**Bench tool and cutter grinder**

**Who needs it and why**
- Toolrooms and small machine shops that send out worn end mills, reamers, hobs and turning tools. They want to resharpen them in house, by hand, on a bench.

**What it must do**
- Hold tools on Morse 4 arbors with an M16 drawbar, up to 180 mm diameter and 5 kg.
- Index 2, 3, 4, 6, 7, 8, 9 and 12 teeth without calculation.
- Run 125 mm cup wheels with a 32 mm bore at 15 to 25 m/s, in either direction.
- Move the tool at least 240 mm along and 135 mm across the wheel. Change the wheel's height by at least 140 mm.
- Set the wheel head anywhere over at least 300 degrees in plan, and 35 degrees either way from level.
- Set depth in steps of 0.025 mm or finer. No feed control may need more than 50 N.

**Where it works**
- On a bench, with its sole within 480 x 440 mm. No higher than 850 mm with the head raised, the lamp apart.
- No more than 180 kg, so that a small shop crane can place it.
- 220 V, 50 Hz, from a 10 A outlet.
- Dry grinding, with abrasive dust on everything.
- The wheel must not restart by itself after a power cut.

**Business**
- 300 machines a year.
- Works cost below 4,500 dollars.

**Who makes it**
- A small machine-tool builder. One fitter does all the hand-fitting of slides.
- No single die or mould may cost more than 3,000 dollars.

# The design

**1. What the cut and the hand ask for**

A 550 W motor suits the outlet at 3.9 A. With a 125 mm wheel at 2,800 rpm the rim runs at π × 0.125 × 2,800 / 60 = 18.3 m/s, so full power is 550 / 18.3 = 30 N along the rim. I allow twice that, 60 N, square to the wheel. These forces are small. What matters is that nothing moves by a visible part of a 0.02 mm dial line.

**2. The tool takes two slides, the wheel takes one post**

The tool moves across and along; the wheel head rises and swings.

- *A rising knee under the table* loses. It would lift about 50 kg of slides and workhead instead of about 35 kg of head, and would put a third slide under the tool.
- *A flat-sided column on a turntable* loses too. It needs a swivel as well as a second set of fitted ways, and there is one fitter.

A round post gives lift and swivel on one ground surface. It stands in a rear corner of the base, beside the ways, so the sole stays at 419 x 393 mm, over the pads of the lifting eyes.

**3. The wheel sits on the motor shaft**

A four-pole motor would give only about 9 m/s and need a belt and a separate spindle. The two-pole motor gives the speed directly. A keyed hub on its 14 mm shaft carries the 32 mm wheel bore. How far 60 N shifts that shaft endways isn't shown; the motor's order must limit it. Hub and flange bear on equal rings, 42 to 54 mm in diameter, through card blotters. The half hood is aluminium, which is less brittle than grey iron and light to swing open.

**4. One fitted slide, one bought slide**

The cross slide is a scraped 60 degree dovetail with a gib. It moves little, must stay where it is set, and can be locked.

The table is stroked all day. A second dovetail would drag on every stroke and double the fitter's work, so the table runs on two size 15 profile rails with four carriages. At one end of its stroke its middle hangs 91 mm beyond one carriage pair. With 40 kg, tool included, taken as central, the other pair is pulled up by 392 × 91 / 112 = 320 N, against a rating of 11.4 kN.

A 34-tooth pinion of module 1.5 moves the table 160 mm a turn, so the whole stroke takes under two turns.

One rail lies under the table's T-slot. The slot floor is therefore only 16 mm down, which leaves 4.6 mm over the rail screws' holes. A 23 mm slot would break into them.

**5. Both feeds use one screw design**

Tr16 x 2 with a 100-line dial gives 0.02 mm a line. The lead angle is about 2.4 degrees, so the head can't run down by itself. Two thrust bearings and a picked shim take out end play. Dials slip on a sleeve for zeroing. Screws, bearings and handwheels repeat, which serves the cost aim.

**6. A post that doesn't give, and a head that doesn't turn on it**

The post is C45 tube, 80 outside and 40 inside. With the head up, 60 N acts 309 mm above the seat: FL³/3EI = 0.0015 mm. A solid 50 mm post would give 0.009 mm, nearly half a dial line. The bore also takes the lift screw, so its thread adds no height.

Thrust at the wheel's far rim acts 310 mm from the post: 60 × 0.31 = 18.6 N·m. Over the 212 mm from seat to key it twists the post by 18,600 × 212 × 310 / (80,000 × 3.77 million) = 0.004 mm at that rim. Two joints resist it:
- A tapered key, drawn into a vee in the post without play, keeps the head from turning.
- A split brass cotter clamps the post in its seat.

Pins and a loose vane inside the post's foot stop the swing at half a turn each way, so the motor's conduit can't wind up.

**7. Angles are set on plain round joints**

Head tilt, motor swivel, workhead swivel and workhead tilt each have a 40 mm spigot, an M12 clamp and a scale with a line every two degrees. Pins limit the tilt to 40 degrees each way and stop the motor before the wheel meets the arm.

**8. Holding and indexing the tool**

The Morse 4 spindle runs in two sealed 6908 bearings, 140 mm above the table. Its disc has circles of 12, 14, 16 and 18 holes, which cover every tooth count asked for. The holes lie at 52 to 67 mm radius: 0.1 mm of pin clearance at 52 mm becomes 0.015 mm at the edge of a 16 mm cutter. On a 180 mm tool it becomes 0.17 mm, so the holes must be made closer to the pin. A sprung tailstock supports long tools.

**9. Dust and current**

Felt, a rubber apron, table skirts and a rod wiper guard the slides and post. The switchgear sits in a closed bay in the base, on a gasketed hatch cover that comes out wired. A no-volt-release starter keeps the wheel still after a power cut, and a reversing switch sets its direction.

**Making 300 a year**

- *Base, slides, column, arm and workhead bodies:* sand-cast GJL-300. Patterns cost less than dies. The shapes need draft, machining stock and fillets. Slides are stress-relieved before finishing.
- *Hood:* sand-cast A356.
- *Screws, post, spindle, hubs and dials:* turned; running seats are ground.
- *Nuts, stops and dogs:* milled or turned from bar.
- *Panels, brackets and scales:* laser-cut, then bent or rolled where needed.
- *Rear motor cover:* drawn with a simple press tool.
- *Bought:* motor, rails, bearings, handwheels, levers, switchgear, warning plate, lamp and fasteners.

**Order of assembly**

1. Fit the base with eyes and glands. Lay in the cross screw with its front plate and nut.
2. Slide the saddle on from behind and insert the gib. Tighten the plate where the screw runs free, then ream and dowel it to the saddle.
3. Fit the traverse shaft and pinion. Run the table in from its end; add stops and dogs.
4. Fit the swivel stop and the cotter's inner half, which can't pass the post later. Then fit post, outer half, lift nut and screw, housing, key and cap.
5. Add arm, motor, wheel, hood with its warning plate, and conduit.
6. Wire and earth through the open hatch, then close it.
7. Fit workhead, dresser stand, tailstock and lamp.

**Check against the brief**

| Target | Verdict |
|---|---|
| Sole 480 x 440 | Met: 419 x 393 |
| Height 850 | Met: 700 at the top nut, about 745 with the hood open, the head tilted and the motor swivelled |
| 180 kg | About 160 estimated; to be weighed |
| Along 240 | Met: 270, dogs at their widest and saddle drawn forward |
| Across 135 | Met: 155 |
| Height change 140 | Met: 161, lamp moved aside |
| Plan 300 degrees | Met: 360, after raising the head, drawing out the saddle, running the table to one end and moving the lamp |
| Tilt 35 degrees | Met: 40 each way, after raising the head, drawing out the saddle and moving the lamp |
| Steps 0.025 | Met: 0.02 |
| 50 N | To be tested. The traverse knob is worst, when the table is fed square into the wheel: at 80 mm it takes (60 cut + 10 drag) × 25.5 / 40 = 45 N, where a 48 mm knob would take 70 × 25.5 / 24 = 74 N. Strokes along the wheel's face take (30 + 10) × 25.5 / 40 = 26 N. The knob's axis lies 105.5 mm from the cross handwheel's, so both handwheels are 100 mm, which leaves fingers 105.5 − 40 − 50 = 15.5 mm between the rims; 125 mm would leave 3 mm. With 1,000 N on the lift screw, nearly three times the head's weight, its handwheel takes 1,000 × 7.5 × 0.2 / 50 = 30 N, the 0.2 being lead and friction |
| Wheel 125 x 32, 15 to 25 m/s, both ways | Met: 18.3 m/s |
| Morse 4, M16 | Met: Morse 4 socket, M16 x 100 drawbar |
| Tool 180 mm, 5 kg | Diameter met with the spindle level: 204 clears the workhead's bolts, dresser slid away. Holding 5 kg to be tested |
| Tooth counts | Met: circles of 12, 14, 16 and 18 |
| 220 V, 10 A outlet | Met: 3.9 A running; starting to be tested. The lamp's own plug needs a second socket, which the buyer must be asked about |
| No restart | Met by the starter |
| Dust | To be tested |
| One fitter, 300 a year | Not shown: 2,000 working hours leave him 6.7 a machine, so fitting the dovetail must be timed |
| 4,500 dollars | Not costed. Served by direct drive, bought rails, common feed parts and plain patterns |
| 3,000 dollars a die or mould | Not costed; the base's pattern and the motor cover's press tool decide it |

**Weak spots**

- With the head right up, only about 73 mm of its bore is guided on the post. The 0.04 mm running clearance could then tip the wheel by 0.04 × 247 / 73 = 0.14 mm. Whether key and lock hold it under 60 N must be measured; if not, the bore must be fitted closer.
- With the saddle right out, 137 mm of the 212 mm ways still carry it.
- The shallow T-slot takes low-headed bolts, not standard T-nuts.
- Five and ten teeth can't be indexed, and helical side teeth need a tooth rest as an accessory. Turning tools need a vice on the table. Neither is in the model yet; both must be chosen before release.
- The motor's feet are 104 mm across instead of the standard 112, so it is built to order. It has no brake, and the wheel coasts. It can still cut a hand after stop is pressed, so a plate glued to the hood's front warns to keep off until the wheel stands still. It must also give the coasting time, which has to be measured.
- The conduit's slack lies on the bench beside the base, must be led by hand when the head swings, and bends tightly at the motor plate when the motor is swung far round. That could crack the hose and damage its mains wires, and so could its fixed turns under the saddle clip, at 17 and 22 mm radius. The groove of the motor's stop pin must be shortened, and those turns led wider and clear of the arm, until the hose keeps its maker's smallest bend radius throughout, to be found by trial. This costs some of the motor's own swing, but none of the post's 360 degrees.

The model that follows still has the long groove and the hose's tight turns, and its warning plate lacks the coasting time. All three hold up its release, for the user's safety.

design.py (build123d, millimetres) builds the pieces and their assembly, and ends with product, the parts list, where each made piece names the folder of its shop programs. Its other words: bodies: what moves as one, the first standing still; joins: how the copies of a body hold; joints: a tree, each at 0 in the pose drawn; stops: copies that meet at the end of a range; loops: pins that close a linkage; couples: gears, screws, belts and cables; followers: pushed along until they touch; springs: their two ends; cables: drawn only; order: each copy with the way it comes from, and how far; show: about six seconds of the product at work; along: threaded on before the wire is fixed; pushed: stays until it is moved on; in_place: wound, tied or threaded where it sits; limbs: a latch, tab or flap that bends as part of its piece; yearly: how many are made in a year; spec: the ratings, loads, sizes and flows of such a product; turn: leaves its place by turning; drives: what moves each axis; tools: tool points with their payload; harnesses: wires and cables with their ends, holds and runs, cut to length; tolerances: datums, sizes and fits that matter, by piece. Part 1 of 7:

FILE: design.py
"""Bench universal tool and cutter grinder. The operator stands at -x; the table runs along y."""
from math import acos, atan2, cos, degrees, pi, radians, sin, sqrt, tan

from build123d import *


X, Y, Z = Vector(1, 0, 0), Vector(0, 1, 0), Vector(0, 0, 1)
ORIGIN = (0, 0, 0)
CUT = Mode.SUBTRACT
FIT = 0.04  # running clearance, off the shaft
SLIP, PRESS, BEARING_FIT = 0.02, 0.04, 0.012  # a hub's clearance, a bush's interference, and a k5 seat's
DRAFT, STOCK, CAST_FILLET = 1.5, 3, 4  # of the castings; stock is what is machined off
RIVET_GRIP, OILER_GRIP = 0.07, 0.025
LEAD_IN, DRILL_POINT, CARBIDE_POINT = 0.8, 118, 140
EDGE_BREAK, FINE_BREAK = 0.5, 0.3  # the chamfer of cut edges that a hand meets: on castings, and on dials and skirts
CROWN, SKIM = 1.2, 1.5  # the rise that gives draft to a face across the parting, and the depth of a washer's seat

# Standard fasteners, by thread diameter
PITCH = {3: 0.5, 4: 0.7, 5: 0.8, 6: 1, 8: 1.25, 10: 1.5, 12: 1.75, 16: 2}
CLEARANCE = {2.5: 2.9, 3: 3.4, 4: 4.5, 5: 5.5, 6: 6.6, 8: 9, 10: 11, 12: 13}
COUNTERBORE = {4: 8, 5: 9.5, 6: 11, 8: 14}
CAP_HEAD = {4: 7, 5: 8.5, 6: 10, 8: 13, 12: 18}
CAP_SOCKET = {4: 3, 5: 4, 6: 5, 8: 6, 12: 10}
PAN_HEAD = {2.5: (5, 2.1), 4: (8, 3.1), 5: (9.5, 3.7)}
HEXAGON = {2.5: 5, 4: 7, 6: 10, 8: 13, 10: 16, 12: 18, 16: 24}
NUT_H = {2.5: 2, 4: 3.2, 6: 5.2, 8: 6.8, 10: 8.4, 12: 10.8}
WASHER = {6: (6.4, 12, 1.6), 8: (8.4, 16, 1.6), 10: (10.5, 20, 2), 12: (13, 24, 2.5)}
KEY_DEPTH = {4: (2.5, 1.8), 5: (3, 2.3), 6: (3.5, 2.8)}  # DIN 6885: in the shaft, in the hub
KEYWAY_CORNER, KEY_EDGE = 0.015 * IN, 0.4  # the round of the work spindle's keyway floor, and the keys' chamfer
OILER, RIVET_HOLE, OIL_HOLE = (8, 10), (2, 6), 4  # diameter and depth

# Base
BASE_X, BASE_Y, BASE_H, BASE_EDGE = (-164, 255), (-130, 258), 84, 6
FRONT_LEAN, FRONT_EDGE = 2.5, 2.5  # the front is one flat face, from the sole to the ways
BASE_WALL, BASE_DECK, BASE_RIB, BASE_CELLS = 16, 18, 14, 3
RELIEF_X, RELIEF_H, RELIEF_SLOPE = (-40, 132), 27, 9
WAY_X, WAY_Y, WAY_Z = (-160, 52), (-100, 58), 101
DOVETAIL_W, DOVETAIL_H, DOVETAIL_ANGLE, DOVETAIL_LAND = 110, 18, 60, 1.5
CHANNEL_W, CHANNEL_Z = 50, 92
DRAIN_X, DRAIN_D, SUMP = (-88, -52, 8, 36), 6.6, (22, 7)  # way oil leaves the channel here
COLUMN_X, COLUMN_Y = 187, 197
SEAT_X, SEAT_Y, SEAT_TOP, SEAT_FLOOR, SEAT_HOLLOW = (127, 244), (142, 251), 195, 100, 76
SEAT_LOCK_Z, SEAT_HOLE_AT, SEAT_HOLE = 165, (238, 152), (3, 6)
COTTER_D, COTTER_OFFSET, COTTER_Y, COTTER_NUT_Y, COTTER_FLOOR, COTTER_STUD = 18, 45, (7, 57), (-27, -7), -32, 80  # from the post's axis
POST_GROOVE_Z, POST_GROOVE, POST_KEEPER_L = 135, 2, 12
SPOT_D, SPOT_DEPTH = 32, 3.5
EYE_X, EYE_Y, EYE_Z, EYE_BOSS_D, EYE_BOSS_H = -132, 70, 25, 32, 2
PAD_X, PAD_Y = BASE_X[1] - SPOT_DEPTH, BASE_Y  # the spot faces in the rear wall, and the pads on the side walls
EYES = [(Vector(EYE_X, PAD_Y[0], EYE_Z), -Y), (Vector(EYE_X, PAD_Y[1], EYE_Z), Y), (Vector(PAD_X, EYE_Y, EYE_Z), X)]  # round the centre of mass
EYE_SEAT, EYE_TAP, FOOT_INSET, FOOT_TAP = 26, 20, 11, 15
SWITCH_AT, PANEL_TAP = Vector(BASE_X[0] + 4.5, 186, 41), 9
SWITCH_PANEL, SWITCH_WINDOW, SWITCH_PANEL_HOLES, SWITCH_HOLES = (74, 64), (68, 45), (62, 54), 36
CONDUIT_GLAND_AT, CORD_GLAND_AT = Vector(205, PAD_Y[1] - SPOT_DEPTH, 25), Vector(PAD_X, 165, 23)  # low, so that their cables pass under the rib
CONDUIT_THREAD, CORD_THREAD, GLAND_PITCH, GLAND_THREAD_L = 20, 16, 1.5, 12
SHEET, PANEL_WASHER, PANEL_STUD = 1.9, (4.3, 8, 0.5), (-29, -6)  # the panel's earth stud

# Electrics: the base's far row of cells is a closed bay, and the gear sits on the cover of its hatch
BAY_FLOOR = (2, 12)
HATCH_AT, HATCH_SIZE, HATCH_WINDOW = Vector(13, BASE_Y[1] - SPOT_DEPTH, 39), (238, 72), (214, 50)
HATCH_HOLES = [(x, y) for x in (-113, -38, 38, 113) for y in (-31, 31)]
GASKET_T, GASKET_FITTED = 3, 2
EARTH_LEDGE, EARTH_PITCH = (20, 7), 12  # the ledge at the window's rear end: width and depth
LUG_T, LUG_BARREL, LUG_L, LOCK_WASHER = 0.75, 3.5, 14, (5.3, 10, 0.6)
STARTER_AT, FUSE_AT, BREAKER_AT, CAPACITOR_AT, HATCH_STUD = (65, 0), (11, 10), (-12, 0), (-45, 0), (11, -13)  # on the cover, toward the front and up
STARTER_FACE, STARTER_BODY, STARTER_HOLES, STARTER_TABS = (80, 46, 6), (46, 26, 40), [(-34, 0), (34, 0)], (24, 12)
START_X, STOP_X, BUTTON_D, MUSHROOM_D = -18, 12, 16, 34
FUSE_NECK, FUSE_L, FUSE_COLLAR, FUSE_CAP, FUSE_TABS, FUSE_LINK = 12, 30, 3, 8, 7, (5, 20)
BREAKER_NECK, BREAKER_SIZE, BREAKER_TABS = 10, (14, 30, 32), 16
CAPACITOR_D, CAPACITOR_L, CAPACITOR_TAGS = 40, 70, 16
TAB, PANEL_PLAY = (6.3, 0.8, 8), 0.2  # a push-on tab, and the room round a part in its cut-out
SWITCH_SIDE, SWITCH_DEPTH, SWITCH_STAGES, SWITCH_ROWS = 43, 47, (23, 32.5, 42), (-10, 10)
SWITCH_SINK, WIRE_WAY, WIRE_WAY_Y = 5, 4, 17.5  # the depth of the terminals' pockets, and the grooves that lead their wires to the back
CORE_D, LOOM_D, LOOM_BORE = 2.6, 8, 11  # a wire of 1 mm2, five of them in their sleeve, and the holes that they pass
BAY_CLIP_W, BAY_CLIP_REACH, BAY_CLIP_Z, BAY_CLIP_TAP, CELL_DRAFT = 10, 11, 41, 9, 2
LOOM_CLIP_X, CORD_CLIP_X = (86, -60), 30  # on the bay's inner wall, facing the hatch

# Saddle and cross feed
SADDLE_X, SADDLE_Y, SADDLE_H = (-167, 135), (-101.5, 101.5), 39
SADDLE_STEP = (27, 59)  # the corner that is cut away for the pinion
SADDLE_TOP = WAY_Z + SADDLE_H
CROSS_Y, CROSS_Z = -16, 111
GIB_T, GIB_DIMPLE_Y, GIB_DIMPLE_D, GIB_Z = 6, -70, 8.2, (0.3, 18.7)
GIB_SCREW_X = [-133 + 78 * k for k in range(4)]
SADDLE_LOCK_X, LEVER_STUD = -16, 35
TOP_OILER = (-82, -93)
OIL_X, OIL_FAR_Y, GALLERY_Z, GALLERY_D, GALLERY_PLUG = 5, 50, 20, 5, 11  # where oil reaches the ways
SCREW_OIL_X, SCREW_OIL_Z, SCREW_OIL_LEAN = -70, 12, 10  # this drilling passes under the traverse shaft and over the dovetail
OIL_GROOVE, OIL_GROOVE_X, OIL_GROOVE_SWING = 1, [OIL_X + 12 * k for k in range(-1, 4)], 14  # the length that never leaves the base's ways
WIPER_Y, WIPER_H, WIPER_REBATE, WIPER_T, WIPER_LIP, WIPER_SCREWS = (-93, 59), 26, 8, 3, 1.5, [(-84, 13), (49, 13)]
WIPER_SQUEEZE = 0.3  # a fifth of the felt's free lip
WIPER_PLATE_T = 1.52
GIB_X = (SADDLE_X[0] + 1, SADDLE_X[1] - WIPER_REBATE - 1)
TUNNEL = (32, 25)  # room for the cross nut under the saddle
PLATE_T, PLATE_Z = 15, (92, SADDLE_TOP)
PLATE_FRONT = SADDLE_X[0] - PLATE_T
PLATE_SCREW_Y, PLATE_DOWEL_Y, PLATE_SCREW_Z, PLATE_SINK = (-88, 56), (-69, 37), 130, 9
DOWEL_HOLE, DOWEL_PILOT = (5.985, 12), 5.8
APRON_T, APRON_BEND, APRON_SCREW_Z, APRON_SCREW_Y = 2, 9, 131, (-86, -21, 44)
KEEPER_H = 14

# Feed screws, Tr16 x 2: both dials read 2 mm a turn
FEED_D, FEED_PITCH, FEED_JOURNAL, FEED_COLLAR, FEED_END = 16, 2, 15, (24, 5), (12, 13)
FEED_RELIEF, FEED_END_RELIEF = (13, 4), (9.4, 3.5)  # diameter and width
NUT_THREAD_L, NUT_RELIEF_D = 34, 17  # the rest of each nut's length is bored clear
FEED_BORE = FEED_JOURNAL + 0.05  # the journal keeps the size of its bearings' seats
THRUST_D, THRUST_H, THRUST_BALL, THRUST_BALLS, THRUST_PROUD = 28, 9, 4.76, 12, 4  # bearing 51102
THRUST_SEAT = THRUST_D + 0.5  # the journal guides the screw, so the housing washers float and follow their balls
SHIM = (FEED_JOURNAL, 21, 0.5)  # its thickness is picked to take up the end play
THRUST_SINK = THRUST_H + SHIM[2] - THRUST_PROUD
STOP_WASHER = (22, 3)
SLEEVE_D, SLEEVE_FLANGE = 26, (32, 3)
CROSS_SLEEVE_L, LIFT_SLEEVE_L = 26, 17.5
CROSS_DIAL_D, LIFT_DIAL_D, DIAL_GAP, DIAL_TICKS = 63, 100, 0.5, 100
CROSS_KNURL, LIFT_KNURL, DIAL_TICK, TICK_W = 13, 4, 8, 0.3
DIAL_SPRING = (26.4, 31.6, 1.5)
HANDWHEEL_D, HANDWHEEL_H, HANDWHEEL_HUB = 100, 33, 19
FEED_KEY, FEED_KEY_L = 4, 25
CROSS_COLLAR_X = SADDLE_X[0] + 5
CROSS_NUT_X, CROSS_NUT_FOOT, CROSS_NUT_BODY, CROSS_NUT_SCREW = (-152, -112), (CHANNEL_W - FIT, 12), (24, 32), 18  # the channel's walls locate it
CROSS_RANGE = (-150, CROSS_NUT_X[0] - CROSS_COLLAR_X - FEED_COLLAR[1])

# Table
TABLE_W, TABLE_L, TABLE_H, TABLE_Y = 130, 550, 34, 53
GUIDE_H = 28  # profile rail 15 with square carriages
TABLE_Z = SADDLE_TOP + GUIDE_H
TABLE_TOP = TABLE_Z + TABLE_H
TABLE_RANGE = (-194, 76)
SLOT_THROAT, SLOT_HEAD, SLOT_LIP, SLOT_DEPTH = 14, 23, 7, 16  # T-slot 14, with a shallow floor
SLOT_ENTRY_D, SLOT_ENTRY_Y = 30, -213
DOG_SLOT_THROAT, DOG_SLOT_HEAD, DOG_SLOT_LIP, DOG_SLOT_DEPTH, DOG_Z = 9, 16, 6.5, 12, 185
END_HOLE_X, END_HOLE_Z = (-23, 23), 21
RAIL_X, RAIL_L, RAIL_W, RAIL_H, RAIL_WAIST, RAIL_SINK = (-45, 5), 470, 15, 15, 11, 5.3
RAIL_HOLES = [60 * (k - 3.5) for k in range(8)]
RAIL_LEDGE, TABLE_EDGE, SLOT_EDGE = (6, 2.5), 1.5, 0.7  # the front rail lies against the ledge
CARRIAGE_Y, CARRIAGE_W, CARRIAGE_L, CARRIAGE_STEEL, CARRIAGE_GAP, CARRIAGE_HOLES = (-50, 62), 34, 61.4, 39.4, 4.3, 26
CARRIAGE_GRIP, CARRIAGE_NIPPLE = 12, 4.5
DATUM_X, DATUM_Y, DATUM_H = (RAIL_X[0] + CARRIAGE_W / 2, RAIL_X[1] - CARRIAGE_W / 2), (-72, 84), 3  # all four carriages are pushed against this rib
RAIL_STOP, RAIL_STOP_SCREW_X, RAIL_JACK_DROP = (40, 15, 20), (-13.5, 13.5), 11.5
MODULE, PINION_TEETH, PRESSURE_ANGLE, BACKLASH = 1.5, 34, 20, 0.12
PINION_R = MODULE * PINION_TEETH / 2
PINION_HUB = (26, 11)
RACK_X, RACK_SIDE, RACK_L, RACK_GRIP = 40.5, 15, 530, 7
RACK_HOLES = [25 * pi * MODULE * (k - 2) for k in range(5)]  # at each 25th tooth
TRAVERSE_Y, TRAVERSE_Z, TRAVERSE_D = 88, TABLE_Z - RACK_SIDE + MODULE - PINION_R, 12
TRAVERSE_X = (-228, 59)
BUSH_D, BUSH_L, BUSH_LEAD = 16, 20, 1.2
BUSH_X = (SADDLE_X[0], SADDLE_STEP[0] - BUSH_L)
KNOB_D, KNOB_X, KNOB_SCREW_X = 80, (-231, -192), -222
COLLAR_D, COLLAR_X = 30, (-191.2, PLATE_FRONT - 0.2)
PINION_SCREW_X = RACK_X + RACK_SIDE / 2 + PINION_HUB[1] / 2
SET_SCREW_LEAN, SHAFT_FLAT, SHAFT_FLAT_W = 40, 5, 8
SKIRT_Z, SKIRT_SCREW_Z, SKIRT_CORNER = (142, 176.5), 171.5, 1.5
SKIRT_SCREW, SKIRT_SINK, SKIRT_RELIEF = 3, 6.72, 0.5  # the largest head that lies flush in the sheet
SKIRT_HOLES = [91 * (k - 2.5) for k in range(6)]
DOG_Y, DOG_W, DOG_DEPTH, DOG_NOSE, DOG_SPAN = (-67, 17), 30, 24, 18, (-35, 9)
DOG_SCREW, DOG_SCREW_L, DOG_SCREW_SINK = (-15, -27), 30, 7
DOG_HEEL, DOG_TONGUE, DOG_NUT = -8, (2, DOG_SLOT_THROAT - 0.2), (24, DOG_SLOT_HEAD - 1)
DOG_NUT_X = (2.5, DOG_SLOT_DEPTH - 0.4)
DOG_TONGUE_GAP = 12.7  # the tongue stops on both sides of the clamp screw
STOP_AT, STOP_SIZE, STOP_SINK = (-83, -21), (18, 30, 46), 9

# Column: sizes from the post's axis, x toward the motor's rear
HEAD_ANGLE, COLUMN_TURN = 14, 360
POST_D, POST_BORE, POST_TOP = 80, 40, 448
HOUSING_SIZE, HOUSING_Z, HOUSING_EDGE = (124, 112), (214, 459), 1
VANE_T, VANE_PIN_R, POST_PIN_Z, POST_PIN_L = 9.53, 13, 8, 28  # the swivel's stop, in the foot of the post's bore
POST_WIPER, OIL_RING, OIL_RING_Z = (90, 7), (83, 4), 244  # diameter and width
CAP_T, CAP_BOSS_H, CAP_SCREWS, CAP_SINK = 13, 11, (98, 88), 7
CAP_OILER = (0, HOUSING_SIZE[1] / 2, 6)
CAP_TOP = HOUSING_Z[1] + CAP_T + CAP_BOSS_H
LIFT_NUT_Z, LIFT_NUT_FLANGE, LIFT_NUT_BODY, LIFT_NUT_CIRCLE, LIFT_NUT_SINK = 432, (64, 10), (30, 40), 51, 5.5
POST_KEY_Z, POST_KEY, POST_KEY_FLANGE, POST_KEY_SCREWS = 255, (10, 40, 5), (32, 72, 6), (-28, 28)
VEE_FLOOR, VEE_LEAN, VEE_ROOM = 3 / 16 * IN, 30, 0.7  # the post's keyway, and the room under the key's nose
POST_KEY_GAP, POST_KEY_JACKS, POST_KEY_JACK_L = 1, (-10.5, 10.5), 8  # the flange stands off the housing on two jack screws
LIFT_LOCK_Z = 275
LIFT_STOP_AT = (-44, -29)
LIFT_RANGE = (SEAT_TOP - HOUSING_Z[0] + 8 + WASHER[8][2], 152)  # at the top, 73 of the housing's 245 are still guided on the post
PAD_D, PAD_L, THREAD_PAD_L = 6.6, 6, 3

# Arm and motor plate
RING_D, SPIGOT_D, SPIGOT_H, STUD_TAP = 100, 40, 5, 24
SCALE_T, SCALE_TICKS, SCALE_SEAM = 0.76, 180, 0.3
TILT_Z, TILT_FACE, TILT_FLANGE, TILT_SEAT, TILT_SCALE_W = 265, 68, 27.5, 28, 12
TILT_RANGE, TILT_PIN_R, TILT_GROOVE = 40, 35, (6.35, 6)
ARM_REACH, ARM_TOP, ARM_SOLE, SWIVEL_Z = 247, (249, 250), 228, 256
# The arm's sections: distance from the joint, half widths above and below, heights of the lower edge and the keel, round of the edge
ARM_ROWS = [(10, 49.4, 39, -31, -49.4, 25), (28, 49, 39, -31, -48.8, 22), (90, 45.5, 41, -34, -43, 12), (134, 46, 44.5, -36, -39.5, 6), (167, 48.4, 48.2, -37, -38.2, 3.5)]
ARM_COVE, ARM_LAND = 11, 3  # the round behind the flange, and the machined land beside the scale
MOTOR_PLATE_X, MOTOR_PLATE_W, MOTOR_PLATE_Z = (-55, 60), 118, (265, 281)
SWIVEL_SCALE_W = 8
SWIVEL_RANGE = (-60, 208)  # more than end for end; a pin stops it before the wheel meets the arm or the guard the column
POINTER_SIZE, POINTER_RIVETS, POINTER_HOLE = (22, 10), 15, 2.2
ARM_POINTERS, CAP_POINTER = (180, -88), 172

# Motor, with the axis height and shaft ends of IEC 71 but narrower feet: sizes from the swivel axis at shaft height
MOTOR_H = 71
MOTOR_Z = MOTOR_PLATE_Z[1] + MOTOR_H
MOTOR_D, MOTOR_X, MOTOR_NOSE = 108, (-55, 62), -84
FIN_REACH, FIN_PITCH, FIN_T, FINS = 61, 13, 2.6, 7
ROTOR_D, ROTOR_X = 58, (-35, 40)
FOOT_T, FOOT_SINK, FOOT_HOLES = 9, 8, [(x, y) for x in (-40, 50) for y in (-52, 52)]
BOX_X, BOX_SIDE, BOX_RIM, BOX_TOP, BOX_BAND, BOX_CORNER = -9, 80, 86, 83, 8, 13
SHIELD_BOLTS, SHIELD_EAR, SHIELD_RIB = [(52, 32), (39, -46)], 7, (9, 2.5)  # the ribs' pitch and thickness
LID_T, LID_SCREWS = 5, (73, 73)
BOX_FLOOR, BOARD_AT, BOARD_SIZE, BOARD_STUDS = 56, Vector(BOX_X, 20, 56), (56, 16, 8), [11 * (k - 2) for k in range(5)]
RATING_X, RATING_SIZE, RATING_RIVETS = 5, (64, 29), 58
KNOCKOUT_X, GLAND_X, GLAND_Z, GLAND_END = -27, 11, 62, -60
COWL_X, COWL_SIDE, COWL_CORNER = (60, 91), 132, 25
COVER_D, COVER_L, COVER_WALL, COVER_SCREW_R, COVER_EAR = (118, 106), 43, 0.91, 66, 14
VENT_D, VENT_PITCH, VENT_RINGS = 8, 10, 4
SHAFT_D, SHAFT_L, MOTOR_KEY_L = 14, 30, 20
SHAFT_REAR = MOTOR_NOSE - COWL_X[1] - 5  # the rear shoulder, from the front one
SHAFT_KEYWAYS = (SHAFT_L / 2, SHAFT_REAR - SHAFT_L / 2)
CLIP_X, CLIP_Z, CLIP_HOLES, CLIP_W, CLIP_T = 3, 276, (-16, 16), 9, 1
CONDUIT_D, CONDUIT_BORE = 18, 13
ELBOW_RISE, ELBOW_R, ELBOW_SOCKET = 8, 14, 16  # the conduit's gland in the base
P_CLIP_W, P_CLIP_REACH = 15, 17  # one on the end shield and one on the plate's far edge
PLATE_CLIP_AT, PLATE_CLIP_DIP, PLATE_CLIP_TAP = Vector(37, MOTOR_PLATE_W / 2, 274), 38, 12  # it leads the free loop down over the arm's rear edge
SHIELD_BOSS_R, SHIELD_BOSS_ANGLE, SHIELD_BOSS_D, SHIELD_TAP = 35, 60, 14, 12

# Wheel (flaring cup 125 x 50 x 32) and guard
WHEEL_D, WHEEL_BACK_D, WHEEL_H, WHEEL_BORE, WHEEL_RIM, WHEEL_WEB = 125, 88, 50, 32, 14, 13
BLOTTER_T = 0.5
HUB_NECK, HUB_FLANGE_D, HUB_L = (33, 14), 54, 28.5
HUB_SEAT, HUB_WASHER, FLANGE_WASHER = SHAFT_L + 1, (5.5, 18, 2), (4.3, 7, 0.5)
FLANGE_T, FLANGE_SCREW_R, FLANGE_SINK, FLANGE_TAP = 10, 12.5, 4.5, 11
FLANGE_RELIEF, HUB_RECESS, FLANGE_PILOT = (42, 1.5), 18.5, 4  # hub and flange bear on equal rings
PILOT_HOLLOW = (COUNTERBORE[5], 3)  # it clears the hub screw's head, so that the flange bears on the wheel alone
BRACKET_T, BRACKET_W, BRACKET_SPAN, BRACKET_SLOT, BRACKET_SLOT_W = 4.76, 26, (-13, 116), 102, 12.5
BRACKET_PIVOT, GUARD_ROD = (-39, 273), (-90, 340)
GUARD_ROD_D, GUARD_ROD_X, GUARD_ROD_THREAD, GUARD_ROD_BAR = 13, (-181, -42), 32, 14
GUARD_FACE, GUARD_R, GUARD_DEPTH, GUARD_WALL, GUARD_REACH, GUARD_LEAN, GUARD_PARTING = -175, 80, 54, 4, 89, 18, 3
GUARD_LUG_R, GUARD_LUG_TOP, GUARD_EDGE, GUARD_SCREW_DEPTH, GUARD_SLIDE = 13, 23, 2.8, 27, 4
WARNING_AT, WARNING_SIZE = (GUARD_REACH, 30, 0), (80, 30)  # on the hood's front
ROD_FLAT, ROD_FLAT_L, WING_STUD = 5, 16, 12  # the wing screw bears on a flat
GUARD_RANGE, GUARD_PIN, GUARD_PIN_Z, GUARD_PIN_ANGLE, GUARD_POCKET = (-6, 120), (4, 14), 50, 130, (10, 10.5)  # the stop pin's pocket: radius and depth

# Workhead
WORK_Y, WORK_X, CENTRE_H = 67, 25, 140
WORK_Z = TABLE_TOP + CENTRE_H
FOOT_D, FOOT_L, FOOT_END, FOOT_H, FOOT_BOLTS = 115, 150, 34, 14, (-58, 58)
TONGUE_H, FOOT_TONGUE_L, FOOT_STOCK, NUT_SEAT = 4, 80, 6, {10: 21, 12: 26}
TURRET_D, TURRET_Z, TURRET_H, TURRET_SCALE_W = 96, 229, 21, 11
CHEEK_D, CHEEK_X = 76, (-55, -21)
WORK_TILT_RANGE = (-15, 195)  # the index disc meets the upright at both ends
BARREL_D, BARREL_Y = 74, (-52, 48)
WORK_BEARING, BEARING_CORNER, BEARING_BALL, BEARING_BALLS = (40, 62, 12), 0.6, 6.75, 14  # bearing 6908
BEARING_RELIEF = (56, 2)  # the shoulder touches the outer ring only
WORK_BEARING_Y = (BARREL_Y[0] + 1, BARREL_Y[1] - WORK_BEARING[2])
NOSE_D, NOSE_L, NOSE_FLATS = 66, 9, 60  # a spanner on the flats takes the drawbar's torque
SPACER_D, BARREL_BORE = 45, 46
MORSE_D, MORSE_TAPER, MORSE_L = 31.267, 0.05194, 102.5  # Morse taper 4
SOCKET_END, SPINDLE_BORE = (26, 120), 17  # a shank with a tang goes in 117.5
CUTTER_D, CUTTER_L, CUTTER_FLUTE, CUTTER_OUT, HOLDER_OUT = 16, 79, 19, 32, 12
DISC_D, DISC_Y = 143, (-69, -61)
DISC_SCREW_R, DISC_SCREW_START, DISC_SINK = 31, 100, 9.4  # their heads lie half under the ring nut
INDEX_CIRCLES, INDEX_HOLE, INDEX_START = {67: 18, 62: 16, 57: 14, 52: 12}, 3.1, 87.5
DRIVER_HOLE = (7, 60, -103.5)  # diameter, radius, angle
INDEX_R, INDEX_EAR, INDEX_EAR_Y, INDEX_SLOT_W, INDEX_TRAVEL = 62, (76, 22), (-51, -43), 8.2, 5
INDEX_HUB_D, INDEX_KEY_L = 78, 14
RING_NUT_D, RING_NUT_L, TAIL_PROUD = 66, 22, 1.5  # the drawbar's washer bears on the spindle's tail alone
SPANNER_HOLE = (6, 6)  # in the ring nut
DRAW_WASHER, DRAW_WASHER_BORE, DRAWBAR_L, DRAWBAR_OUT = (51, 3), 16.5, 100, 17.5
SPINDLE_Y = (DISC_Y[0] - RING_NUT_L - TAIL_PROUD, BARREL_Y[1] + NOSE_L)
DRAW_TAP = 35.2  # the drawbar is screwed home on its chamfer
LOCK_BOSS_TOP, LOCK_STUD = 44, 20

# Tailstock and dresser stand
TAIL_Y, TAIL_FOOT_X, TAIL_FOOT_Y, TAIL_FOOT_H, TAIL_WEB = 215, (-40, 50), (-22, 39), 15, 12
TAIL_BARREL_D, TAIL_BARREL_Y, TAIL_FLOOR = 26, (-27, 51), 48
QUILL_D, QUILL_Y, QUILL_POCKET, QUILL_TRAVEL, QUILL_TIP = 14, (-47, 37), (10, 20), 10, 0.3
SHOULDER_D, SHOULDER_HEAD, SHOULDER_THREAD = 6, (10, 4.5), (5, 9.5)  # shoulder screws ISO 7379
STUD_SEAT, STUD_FLAT, STUD_L, PIVOT_L, QUILL_SLOT = 5, 3 / 8 * IN, 20, 10, SHOULDER_D + 0.1
SPRING_WIRE, SPRING_D, SPRING_COILS, SPRING_FREE = 1.1, 9.5, 13, 42
TAIL_LEVER_Y, TAIL_LEVER_X, TAIL_LEVER_D, TAIL_LEVER_L = -5, STUD_SEAT + STUD_L - PIVOT_L / 2, 9, 95
PIVOT_DROP, PIVOT_LUG, LEVER_BAR, LEVER_FOOT = 30, 16, 14, (-8, 41)  # the lever's pivot lies under the quill, for 3 to 1
TAIL_LOCK_Y, TAIL_LOCK_LEAN, TAIL_LOCK_STUD = 32, 45, 20
STAND_Y, STAND_X, STAND_W, STAND_H, STAND_SLOT = 167, (-93, 111), 38, 19, (-76, 60)
PILLAR_D, PILLAR_H, DIAMOND_H = 34, 150, 136  # heights
PILLAR_X = STAND_X[1] - STAND_W / 2

# Lamp and tray
LAMP_AT, LAMP_FOOT, LAMP_HOLES, LAMP_FOOT_H, LAMP_SCREW_SEAT = Vector(201, -166, 90), 64, 49, 50, 13
LAMP_LEDGE, LAMP_SHOULDER, LAMP_CROWN, LAMP_COLLAR = 19, 30, (45, 47), (27.5, 53)  # heights; the last two with their diameters
GROMMET_HOLE, GROMMET_LIP, GROMMET_L, CORD_SLOT = 10, (14, 1.5), 5, 6.2  # the lamp's cord goes in sideways, with its plug on
LAMP_SHEET, LAMP_BRACKET_DROP, LAMP_BRACKET_SCREWS, LAMP_BRACKET_Z, LAMP_SLOT = 2.66, 33, (-24, 24), 65, 8
NECK_D, NECK_BORE, NECK_FERRULE = 21, 10, (22, 18)
NECK_PATH = [(201, -168, 184), (196, -189, 268), (196, -205, 350), (199, -187, 439), (198, -151, 526)]
SHADE_AT, SHADE_YAW, NECK_LEAN, NECK_SOCKET = Vector(193, -102, 611), -4, 31, 40
SHADE_D, SHADE_NECK_D, SHADE_SPAN, SHADE_WAIST, SHADE_WALL = 120, 54, (-35, 86), 30, 1
SHADE_BULGE, SHADE_BLEND, SHADE_BEAD = (48.5, 55), 8, 1.3
PLUG_H, PLUG_PIN, PLUG_CORD = 20, 18, Vector(42, 0, -11)
CORD_D, LAMP_CORD_D, CORD_GRIP = 6.4, 5.7, 14
TRAY_AT, TRAY_SIZE, TRAY_H, TRAY_LIP, TRAY_WALL = Vector(219, 13, BASE_H), (142, 246), 47, 5, 2


# ---------------------------------------------------------------- features, used inside BuildPart

def mid(span):
    return (span[0] + span[1]) / 2


def length(span):
    return span[1] - span[0]


def about(size, centre=0):
    return centre - size / 2, centre + size / 2


def grown(span, by):
    return span[0] - by, span[1] + by


def polar(radius, angle):
    return radius * cos(radians(angle)), radius * sin(radians(angle))


def corners(width, height):
    return [(x, y) for x in about(width) for y in about(height)]


def aim(at, way, across=None):
    """A place whose z points along way, and whose x along across."""
    return Plane(Vector(at), x_dir=across, z_dir=way).location


def block(x, y, z, mode=Mode.ADD):
    with Locations((mid(x), mid(y), mid(z))):
        Box(length(x), length(y), length(z), mode=mode)


def boss(d, places, way, height, mode=Mode.ADD):
    with Locations(*[aim(at, way) for at in places]):
        Cylinder(d / 2, height, align=(Align.CENTER, Align.CENTER, Align.MIN), mode=mode)


def drill(d, places, way, depth):
    boss(d, places, way, depth, CUT)


def tap(d, places, way, depth):
    """Blind threads, with two pitches of core hole under them."""
    drill(d, places, way, depth)
    drill(round(d - PITCH[d], 1), places, way, depth + 2 * PITCH[d])


def counterbore(d, places, way, sink, through):
    drill(CLEARANCE[d], places, way, through)
    drill(COUNTERBORE[d], places, way, sink)


def drill_point(d, at, way, point=DRILL_POINT):
    turned([(0, 0), (d / 2, 0), (0, d / 2 / tan(radians(point / 2)))], way, at, CUT)


def lead_in(d, at, way, width=LEAD_IN):
    """The chamfer at a bore's mouth."""
    cone(d + 2 * width, [at], way, 2 * width, 45, CUT)


def outline(points, plane=Plane.XY):
    """A face through the corners; a third number rounds that corner."""
    with BuildSketch(plane) as sketch:
        with BuildLine():
            Polyline(*[point[:2] for point in points], close=True)
        make_face()
        for u, v, radius in (point for point in points if any(point[2:])):
            fillet(sketch.vertices().sort_by_distance((u, v, 0))[0], radius)
    return sketch.sketch


def prism(points, way, span, mode=Mode.ADD):
    """A section run along an axis: (y, z) along X, (x, z) along Y, (x, y) along Z."""
    plane = Plane.YZ.offset(span[0]) if way == X else Plane.XZ.offset(-span[0]) if way == Y else Plane.XY.offset(span[0])
    extrude(outline(points, plane), length(span), dir=way, mode=mode)


def turned(points, way=Z, at=ORIGIN, mode=Mode.ADD):
    """A profile of (radius, height), revolved about way."""
    across = Plane(ORIGIN, z_dir=way).x_dir
    revolve(outline(points, Plane(Vector(at), x_dir=across, z_dir=across.cross(way))), Axis(at, way), mode=mode)


def rounded(size, radius, plane=Plane.XY):
    with BuildSketch(plane) as sketch:
        RectangleRounded(*size, radius) if radius else Rectangle(*size)
    return sketch.sketch


def drafted(x, y, z, corner, draft=DRAFT, mode=Mode.ADD):
    """A cast block that has its size at z[0] and narrows toward z[1]."""
    plane = Plane((mid(x), mid(y), z[0]), x_dir=X, z_dir=Z * length(z))
    extrude(rounded((length(x), length(y)), corner, plane), abs(length(z)), taper=draft, mode=mode)


def cone(d, places, way, height, draft=DRAFT, mode=Mode.ADD):
    """A cast boss that narrows along way."""
    with Locations(*[aim(at, way) for at in places]):
        Cone(d / 2, d / 2 - height * tan(radians(draft)), height, align=(Align.CENTER, Align.CENTER, Align.MIN), mode=mode)


def stub(d, at, way, height, root, mode=Mode.ADD):
    """A cast boss that is d across at its tip, with a fillet round its foot; its root goes on into the casting."""
    slope = tan(radians(2))
    foot = d / 2 + height * slope
    turned([(0, height), (d / 2, height), (foot, 0, STOCK), (foot + STOCK, 0), (foot + STOCK + root * slope, -root), (0, -root)], way, at, mode)


def level_edges(builder, height, axis=Axis.Z):
    """The edges that lie flat at that height."""
    return builder.edges().filter_by(Plane(ORIGIN, z_dir=axis.direction)).filter_by_position(axis, height - 0.01, height + 0.01)


def blend(builder, radius=STOCK):
    """A cast fillet where the last feature meets the body."""
    fillet(builder.edges(Select.NEW), radius)


def gusset(places, first, second, radius=CAST_FILLET):
    """A cast fillet along the inside corner that runs through the places; its faces leave along first and second."""
    square = [(-3, -3), (radius + 3, -3), (radius + 3, -0.5), (0.5, 0.5, radius), (-0.5, radius + 3), (-3, radius + 3)]
    lean = polar(1, first.get_angle(second))
    section = [(u + v * lean[0], v * lean[1], *rest) for u, v, *rest in square]
    loft([outline(section, Plane(at, x_dir=first, z_dir=first.cross(second))) for at in places], ruled=True)


def parted(points, parting, span, draft=DRAFT):
    """A cast section (x, z) that narrows both ways along y from the parting."""
    for end in span:
        if end != parting:
            extrude(outline(points, Plane.XZ.offset(-parting)), abs(end - parting), dir=Y * (1 if end > parting else -1), taper=draft)


def cast_disc(d, span, way, pull, at=ORIGIN, edge=0):
    """A round that stands across the parting, from which both its faces fall away; edge rounds the rim of the second."""
    inner = grown(span, -d * tan(radians(DRAFT)))
    with BuildPart() as disc:
        boss(d, [(0, 0, span[0])], Z, length(span))
        prism([(0, span[0]), (d, inner[0]), (d, inner[1]), (0, span[1]), (-d, inner[1]), (-d, inner[0])], Y, about(2 * d), Mode.INTERSECT)
        if edge:
            fillet(disc.edges().filter_by(GeomType.ELLIPSE).filter_by_position(Axis.Z, mid(span), span[1]), edge)
    return aim(at, way, pull) * disc.part


def slot(overall, width, at, way, along, depth, mode=CUT):
    with BuildSketch(Plane(Vector(at), x_dir=along, z_dir=way)) as sketch:
        SlotOverall(overall, width)
    extrude(sketch.sketch, depth, dir=way, mode=mode)


def arc_slot(radius, width, angles, plane, depth):
    """A round-ended groove between two angles."""
    with BuildSketch(plane) as sketch:
        with BuildLine(mode=Mode.PRIVATE):
            path = CenterArc((0, 0), radius, angles[0], length(angles))
        SlotArc(path, width)
    extrude(sketch.sketch, depth, dir=plane.z_dir, mode=CUT)


def vee_groove(start, end):
    """An oil groove in a face at z = 0."""
    way = Vector(end) - Vector(start)
    section = outline([(0, -OIL_GROOVE), (OIL_GROOVE, 0), (0, OIL_GROOVE)], Plane(Vector(start), x_dir=Z, z_dir=way))
    extrude(section, way.length, dir=way.normalized(), mode=CUT)


def hexagon(flats, span):
    """A chamfered hexagon along z."""
    corner, edge = flats / 2 / cos(pi / 6), flats * 0.06
    with BuildPart() as head:
        prism([polar(corner, 60 * k) for k in range(6)], Z, span)
        turned([(0, span[0]), (flats / 2 - 0.1, span[0]), (corner + 0.1, span[0] + edge), (corner + 0.1, span[1] - edge), (flats / 2 - 0.1, span[1]), (0, span[1])], mode=Mode.INTERSECT)
    return head.part


def socket(flats, span):
    prism([polar(flats / 2 / cos(pi / 6), 60 * k) for k in range(6)], Z, span, CUT)


def shank(d, long):
    turned([(0, 0), (d / 2, 0), (d / 2, 0.5 - long), (d / 2 - 0.5, -long), (0, -long)])


def cross_recess(size, top):
    block(about(size), about(size / 5), (top - size / 3, top), CUT)
    block(about(size / 5), about(size), (top - size / 3, top), CUT)


def hub_keyway(bore, key, span):
    block((0, bore / 2 + KEY_DEPTH[key][1]), about(key), span, CUT)


GRAVED = [(-TICK_W * cos(pi / 6), 0), (TICK_W * cos(pi / 6), -TICK_W), (TICK_W * cos(pi / 6), TICK_W)]  # a graver's vee


def index_line(start, way, out, long):
    extrude(outline(GRAVED, Plane(Vector(start), x_dir=out, z_dir=way)), long, dir=way, mode=CUT)


def tick_length(k, long):
    return 0.6 * long if k % 5 else long


def ticks(d, count, start, long):
    """Engraved lines round z, rising from start; each fifth is longer."""
    for high in (tick_length(0, long), tick_length(1, long)):
        groove = extrude(outline(GRAVED), high, dir=Z, mode=Mode.PRIVATE)
        with Locations(*[Rot(0, 0, 360 * k / count) * Pos(d / 2, 0, start) for k in range(count) if tick_length(k, long) == high]):
            add(groove, mode=CUT)


def corrugated(path, d, bore, groove, pitch):
    """A ribbed hose along the path."""
    ribs, across, rings, bores = round(path.length / pitch), Plane(ORIGIN, z_dir=path % 0).x_dir, [], []
    stations = [(k + part, size) for k in range(ribs) for part, size in ((0, d - 2 * groove), (0.25, d), (0.75, d))]
    for station, size in stations + [(ribs, d - 2 * groove)]:
        way = path % (station / ribs)
        across = (across - way * across.dot(way)).normalized()
        section = Plane(path @ (station / ribs), x_dir=across, z_dir=way)
        rings.append(Wire.make_circle(size / 2, section))
        bores.append(Wire.make_circle(bore / 2, section))
    walls = [face for wires in (rings, bores[::3]) for face in Shell.make_loft(wires, ruled=True).faces()]
    return Solid(Shell(walls + [Face(rings[k], [bores[k]]) for k in (0, -1)]))


# ---------------------------------------------------------------- standard parts

def make_ring(bore, outside, thick):
    with BuildPart() as ring:
        boss(outside, [ORIGIN], Z, thick)
        drill(bore, [ORIGIN], Z, thick)
    return ring.part


def make_washer(d):
    return make_ring(*WASHER[d])


def make_cap_screw(d, long):
    with BuildPart() as screw:
        turned([(0, 0), (CAP_HEAD[d] / 2, 0), (CAP_HEAD[d] / 2, 0.9 * d), (CAP_HEAD[d] * 0.45, d), (0, d)])
        shank(d, long)
        socket(CAP_SOCKET[d], (0.45 * d, d))
    return screw.part


def make_pan_screw(d, long):
    head, high = PAN_HEAD[d]
    with BuildPart() as screw:
        turned([(0, 0), (head / 2, 0), (head / 2, high, 0.6 * high), (0, high)])
        shank(d, long)
        cross_recess(d, high)
    return screw.part


def make_shoulder_screw(long):
    """Its shoulder stands on z = 0."""
    r, top = SHOULDER_HEAD[0] / 2, long + SHOULDER_HEAD[1]
    with BuildPart() as screw:
        turned([(0, 0), (SHOULDER_D / 2, 0), (SHOULDER_D / 2, long), (r, long), (r, top - 0.4), (r - 0.4, top), (0, top)])
        shank(*SHOULDER_THREAD)
        socket(3, (top - 2.4, top))
    return screw.part


def make_countersunk_screw(d, long):
    with BuildPart() as screw:
        turned([(0, 0), (1.12 * d, 0), (d / 2, -0.62 * d), (d / 2, 0.5 - long), (d / 2 - 0.5, -long), (0, -long)])
        socket(0.6 * d, (-0.44 * d, 0))
    return screw.part


def make_set_screw(d, long):
    with BuildPart() as screw:
        shank(d, long)
        socket(d / 2, (-d / 2, 0))
    return screw.part


def make_stud(d, long):
    with BuildPart() as stud:
        turned([(0, 0), (0.42 * d, 0), (d / 2, -0.08 * d), (d / 2, 0.08 * d - long), (0.42 * d, -long), (0, -long)])
    return stud.part


def make_nut(d, thin=False):
    with BuildPart() as nut:
        add(hexagon(HEXAGON[d], (0, d / 2 if thin else NUT_H[d])))
        drill(d, [ORIGIN], Z, d)
    return nut.part

def make_dome_nut(d):
    crown = 0.475 * HEXAGON[d]
    with BuildPart() as nut:
        add(hexagon(HEXAGON[d], (0, 0.8 * d)))
        turned([(0, 0.8 * d), (crown, 0.8 * d), (crown, 2 * d, crown - 0.3), (0, 2 * d)])
        drill(d, [ORIGIN], Z, 1.2 * d)
    return nut.part


def make_pin(d, long):
    with BuildPart() as pin:
        boss(d, [ORIGIN], Z, long)
        chamfer(pin.edges().filter_by(GeomType.CIRCLE), d / 10)
    return pin.part


def make_key(side, long):
    """DIN 6885 A, lying along x on z = 0."""
    with BuildPart() as key:
        slot(long, side, ORIGIN, Z, X, side, Mode.ADD)
        chamfer(key.edges().filter_by(Plane.XY), KEY_EDGE)
    return key.part


def make_drive_rivet():
    """Three grooves throw up its shank, which springs back in the drilled hole."""
    r = (RIVET_HOLE[0] + RIVET_GRIP) / 2
    with BuildPart() as rivet:
        turned([(0, -5), (0.8, -5), (r, -4.5), (r, 0), (1.9, 0), (1.9, 1.3, 1.2), (0, 1.3)])
        for way in (Vector(*polar(1, 120 * k)) for k in range(3)):
            index_line(way * r, -Z, way, 5)
    return rivet.part


def make_t_bolt():
    """M10 x 45 with a low square head, for T-slot 14."""
    with BuildPart() as bolt:
        extrude(rounded((SLOT_HEAD - 1, SLOT_HEAD - 1), 3), -7)
        turned([(0, 0), (5, 0), (5, 44), (4, 45), (0, 45)])
        block(about(SLOT_THROAT - 0.2), about(SLOT_THROAT - 0.2), (0, 2.5))
    return bolt.part


def make_eye_bolt():
    """DIN 580 M10."""
    with BuildPart() as eye:
        turned([(0, 0), (12.5, 0), (12.5, 3), (9, 8), (0, 8)])
        with Locations(aim((0, 0, 23), Y, Z)):
            Torus(17.5, 5)
        shank(10, 17)
    return eye.part


def make_oiler():
    r = (OILER[0] + OILER_GRIP) / 2
    with BuildPart() as oiler:
        turned([(1.5, -3), (1.5, -OILER[1]), (r - 0.4, -OILER[1]), (r, 1 - OILER[1]), (r, 0), (1.6, 0), (1.6, -0.8), (0, -0.3), (0, -3)])
    return oiler.part


def make_cord_gland():
    """Its cap nut squeezes a seal on the cord"""
    with BuildPart() as gland:
        shank(CORD_THREAD, GLAND_THREAD_L)
        add(hexagon(22, (0, 5)))
        turned([(0, 5), (10, 5), (10, 24, 2), (0, 24)])
        add(hexagon(22, about(10, CORD_GRIP)))
        Hole(CORD_D / 2)
    return gland.part


ELBOW_OUTLET = aim((-ELBOW_R, 0, ELBOW_RISE + ELBOW_R), -X, Y)


def make_conduit_gland():
    """An elbow on a nipple that turns in it; its cap nut locks the conduit in the socket"""
    with BuildPart() as gland:
        shank(CONDUIT_THREAD, GLAND_THREAD_L)
        add(hexagon(26, (0, 5)))
        boss(24, [ORIGIN], Z, ELBOW_RISE)
        Hole(CONDUIT_BORE / 2)
        revolve(gland.faces().sort_by(Axis.Z)[-1], Axis((-ELBOW_R, 0, ELBOW_RISE), -Y), 90)
        turned([(CONDUIT_D / 2, 0), (12, 0), (12, ELBOW_SOCKET, 2), (CONDUIT_D / 2, ELBOW_SOCKET)], -X, ELBOW_OUTLET.position)
        add(ELBOW_OUTLET * hexagon(26, (2, ELBOW_SOCKET - 4)))
        drill(CONDUIT_D, [ELBOW_OUTLET.position], -X, ELBOW_SOCKET)
    return gland.part


def thrust_washer(bore, outside):
    with BuildPart() as washer:
        add(make_ring(bore, outside, (THRUST_H - 0.55 * THRUST_BALL) / 2))
        with Locations((0, 0, THRUST_H / 2 + 0.02 * THRUST_BALL - 0.01)):
            Torus((FEED_JOURNAL + THRUST_D) / 4, 0.52 * THRUST_BALL, mode=CUT)
    return washer.part


def make_thrust_housing_washer():
    return thrust_washer(FEED_JOURNAL + 1, THRUST_D)


def make_thrust_shaft_washer():
    """With its ring of caged balls."""
    track = (FEED_JOURNAL + THRUST_D) / 4
    with BuildPart() as washer:
        with Locations((0, 0, THRUST_H / 2 - 0.05)):
            Cylinder(track + 0.58 * THRUST_BALL, 0.35 * THRUST_BALL)
            Cylinder(track - 0.58 * THRUST_BALL, THRUST_H, mode=CUT)
            with PolarLocations(track, THRUST_BALLS, 180 / THRUST_BALLS):
                Sphere(THRUST_BALL / 2 + 0.04, rotation=(90, 0, 0))
        add(thrust_washer(FEED_JOURNAL, THRUST_D - 0.4))
    return washer.part


BEARING_TRACK = (WORK_BEARING[0] + WORK_BEARING[1]) / 4
BEARING_LANDS = about(0.64 * BEARING_BALL, BEARING_TRACK)


def bearing_ring(seat, land):
    wide, corner = WORK_BEARING[2], BEARING_CORNER
    edge = seat + (corner if land > seat else -corner)
    with BuildPart() as ring:
        turned([(land, 0), (edge, 0), (seat, corner), (seat, wide - corner), (edge, wide), (land, wide)])
        with Locations((0, 0, wide / 2)):
            Torus(BEARING_TRACK, BEARING_BALL / 2, mode=CUT)
    return ring.part


def make_bearing_inner_ring():
    """With its ring of caged balls."""
    with BuildPart() as ring:
        with Locations((0, 0, WORK_BEARING[2] / 2)):
            Cylinder(BEARING_TRACK + 1.2, 1)
            Cylinder(BEARING_TRACK - 1.2, 1, mode=CUT)
            with PolarLocations(BEARING_TRACK - 0.1, BEARING_BALLS, 180 / BEARING_BALLS):
                Sphere(BEARING_BALL / 2 + 0.04)
        add(bearing_ring(WORK_BEARING[0] / 2, BEARING_LANDS[0]))
    return ring.part


def make_bearing_outer_ring():
    """With both its seals."""
    with BuildPart() as ring:
        add(bearing_ring(WORK_BEARING[1] / 2, BEARING_LANDS[1]))
        with Locations(*[(0, 0, z - 0.5) for z in grown((0, WORK_BEARING[2]), -0.8)]):
            add(make_ring(2 * BEARING_LANDS[0] + FIT, 2 * BEARING_LANDS[1], 1))
    return ring.part


def make_ball_lever(stud):
    """Adjustable clamping lever M8, ball-ended; it seats on z = 0 and points along x."""
    root, tip, ball = Vector(3, 0, 23), Vector(56, 0, 41), 7
    end = (tip - root).length + ball
    with BuildPart() as lever:
        shank(8, stud)
        add(hexagon(12, (0, 13)))
        turned([(0, 12), (8.2, 12), (8.2, 20), (7.8, 32, 1), (5.6, 32), (5.6, 29), (4.2, 29), (4.2, 36, 1.2), (0, 36)])
        turned([(0, 0), (4.6, 0), (4.2, 22, 60), (ball + 0.5, end, ball - 0.2), (0, end)], (tip - root).normalized(), root)
        cross_recess(5, 36)
    return lever.part


def make_clamp_lever():
    """Adjustable clamping lever M12 x 50; it seats on z = 0 and points along x."""
    with BuildPart() as lever:
        prism([(0, 24), (62, 45), (66, 44), (84, 50, 3), (82, 59, 3), (0, 40)], Y, about(18))
        prism([(0, -9), (86, -6), (86, 6), (0, 9)], Z, (0, 60), Mode.INTERSECT)
        turned([(0, 14), (12, 14, 1), (12, 27), (9.6, 43, 2), (5.5, 43), (5.5, 48, 1.5), (0, 48)])
        add(hexagon(17, (0, 15)))
        shank(12, 50)
        socket(4, (45, 48))
    return lever.part


def make_wing_screw(stud):
    """M6; the wing lies along x."""
    with BuildPart() as wing:
        prism([(-17, -2), (0, -7, 6), (17, -2), (17, 2), (0, 7, 6), (-17, 2)], Z, (3, 17))
        prism([(-7, 3), (7, 3), (17, 9), (16, 17, 3), (-16, 17, 3), (-17, 9)], Y, about(16), Mode.INTERSECT)
        boss(9, [ORIGIN], Z, 3)
        shank(6, stud)
    return wing.part


def make_star_knob():
    with BuildPart() as knob:
        turned([(0, 0), (8, 0), (9, 8), (19, 8), (19, 20, 1.5), (0, 22)])
        drill(16, [(*polar(23.5, 60 * k), 0) for k in range(6)], Z, 24)
        shank(8, LOCK_STUD)
    return knob.part


def make_handwheel():
    """Dished disc handwheel, its handle folded into the dish; the hub stands on z = 0."""
    rim = HANDWHEEL_D / 2
    with BuildPart() as wheel:
        turned([(FEED_END[0] / 2, 0), (22.5, 0), (22.5, 5), (36, 18.5), (rim, 18.5, 1.5), (rim, HANDWHEEL_H, 1.5), (37, HANDWHEEL_H, 1.5), (34, 24, 3), (20, HANDWHEEL_HUB), (FEED_END[0] / 2, HANDWHEEL_HUB)])
        turned([(0, 0), (6.5, 0, 4), (5, 24), (0, 24)], X, (14, 0, 25))
        hub_keyway(FEED_END[0], FEED_KEY, (0, HANDWHEEL_HUB))
    return wheel.part


def make_lock_pad():
    return make_pin(PAD_D, PAD_L)


# ---------------------------------------------------------------- scales and pointers

def scale_band(d, width):
    """An engraved strip, rolled round its seat; a line each two degrees"""
    with BuildPart() as band:
        add(make_ring(d - 2 * SCALE_T, d, width))
        ticks(d, SCALE_TICKS, 0, width / 2)
        with Locations(Rot(0, 0, 180 / SCALE_TICKS) * Pos(d / 2, 0, width / 2)):
            Box(4, SCALE_SEAM, width, mode=CUT)
    return band.part


def band_seat(d):
    return d / 2 - SCALE_T - 0.03


def make_tilt_scale():
    return scale_band(RING_D, TILT_SCALE_W)


def make_swivel_scale():
    return scale_band(RING_D, SWIVEL_SCALE_W)


def make_workhead_swivel_scale():
    return scale_band(TURRET_D, TURRET_SCALE_W)


def make_workhead_tilt_scale():
    return scale_band(CHEEK_D, SWIVEL_SCALE_W)


def rivet_places(d, angle=0, z=0):
    """The two rivets of a pointer that lies on a round of diameter d, at that angle."""
    ways = [Vector(*polar(1, angle + side * degrees(POINTER_RIVETS / d))) for side in (-1, 1)]
    return [(way * (d / 2 + SCALE_T) + Z * z, way) for way in ways]


def rivet_holes(d, angle=0, z=0, hole=RIVET_HOLE[0], centre=ORIGIN):
    for at, way in rivet_places(d, angle, z):
        drill(hole, [at + way + centre], -way, 1 + SCALE_T + RIVET_HOLE[1])


def curved_pointer(d):
    spread = degrees(POINTER_SIZE[0] / d)
    with BuildPart() as pointer:
        Cylinder(d / 2 + SCALE_T, POINTER_SIZE[1])
        Cylinder(d / 2, POINTER_SIZE[1], mode=CUT)
        prism([(0, 0), polar(d, -spread), polar(d, spread)], Z, about(POINTER_SIZE[1]), Mode.INTERSECT)
        index_line((d / 2 + SCALE_T, 0, -POINTER_SIZE[1] / 2), Z, X, POINTER_SIZE[1])
        rivet_holes(d, hole=POINTER_HOLE)
    return pointer.part


def make_head_pointer():
    return curved_pointer(RING_D)


def make_workhead_pointer():
    return curved_pointer(TURRET_D)


def make_cross_pointer():
    with BuildPart() as pointer:
        extrude(rounded(POINTER_SIZE[::-1], 1), SCALE_T)
        block(about(POINTER_SIZE[1]), about(0.3), (SCALE_T - 0.3, SCALE_T), CUT)
        drill(POINTER_HOLE, [(0, y, 0) for y in about(POINTER_RIVETS)], Z, SCALE_T)
    return pointer.part


# ---------------------------------------------------------------- base

def flank(height):
    """Half the dovetail's width, at a height above the flat ways."""
    return DOVETAIL_W / 2 - (DOVETAIL_H - height) / tan(radians(DOVETAIL_ANGLE))


RIB_Z = RELIEF_H + 3
WALL_LEAN, WALL_WAY = tan(radians(DRAFT)), Vector(0, *polar(1, 180 - DRAFT))  # of the side that carries the lamp
LAMP_SCREWS = [Vector(LAMP_AT.X + x, BASE_Y[0] + LAMP_BRACKET_Z * WALL_LEAN, LAMP_BRACKET_Z) for x in LAMP_BRACKET_SCREWS]


def plinth(x, y, top, draft):
    """A raised block on the deck, with a fillet round its foot."""
    spread = (top - BASE_H) * tan(radians(draft))
    with BuildPart() as raised:
        drafted(grown(x, spread), grown(y, spread), (BASE_H, top), 3 + spread, draft)
        foot = level_edges(raised, BASE_H)
        drafted(grown(x, spread + CAST_FILLET), grown(y, spread + CAST_FILLET), (BASE_H, BASE_H - BASE_EDGE), 3 + spread + CAST_FILLET, -draft)
        fillet([raised.edges().sort_by_distance(edge @ 0.5)[0] for edge in foot], CAST_FILLET)
    return raised.part
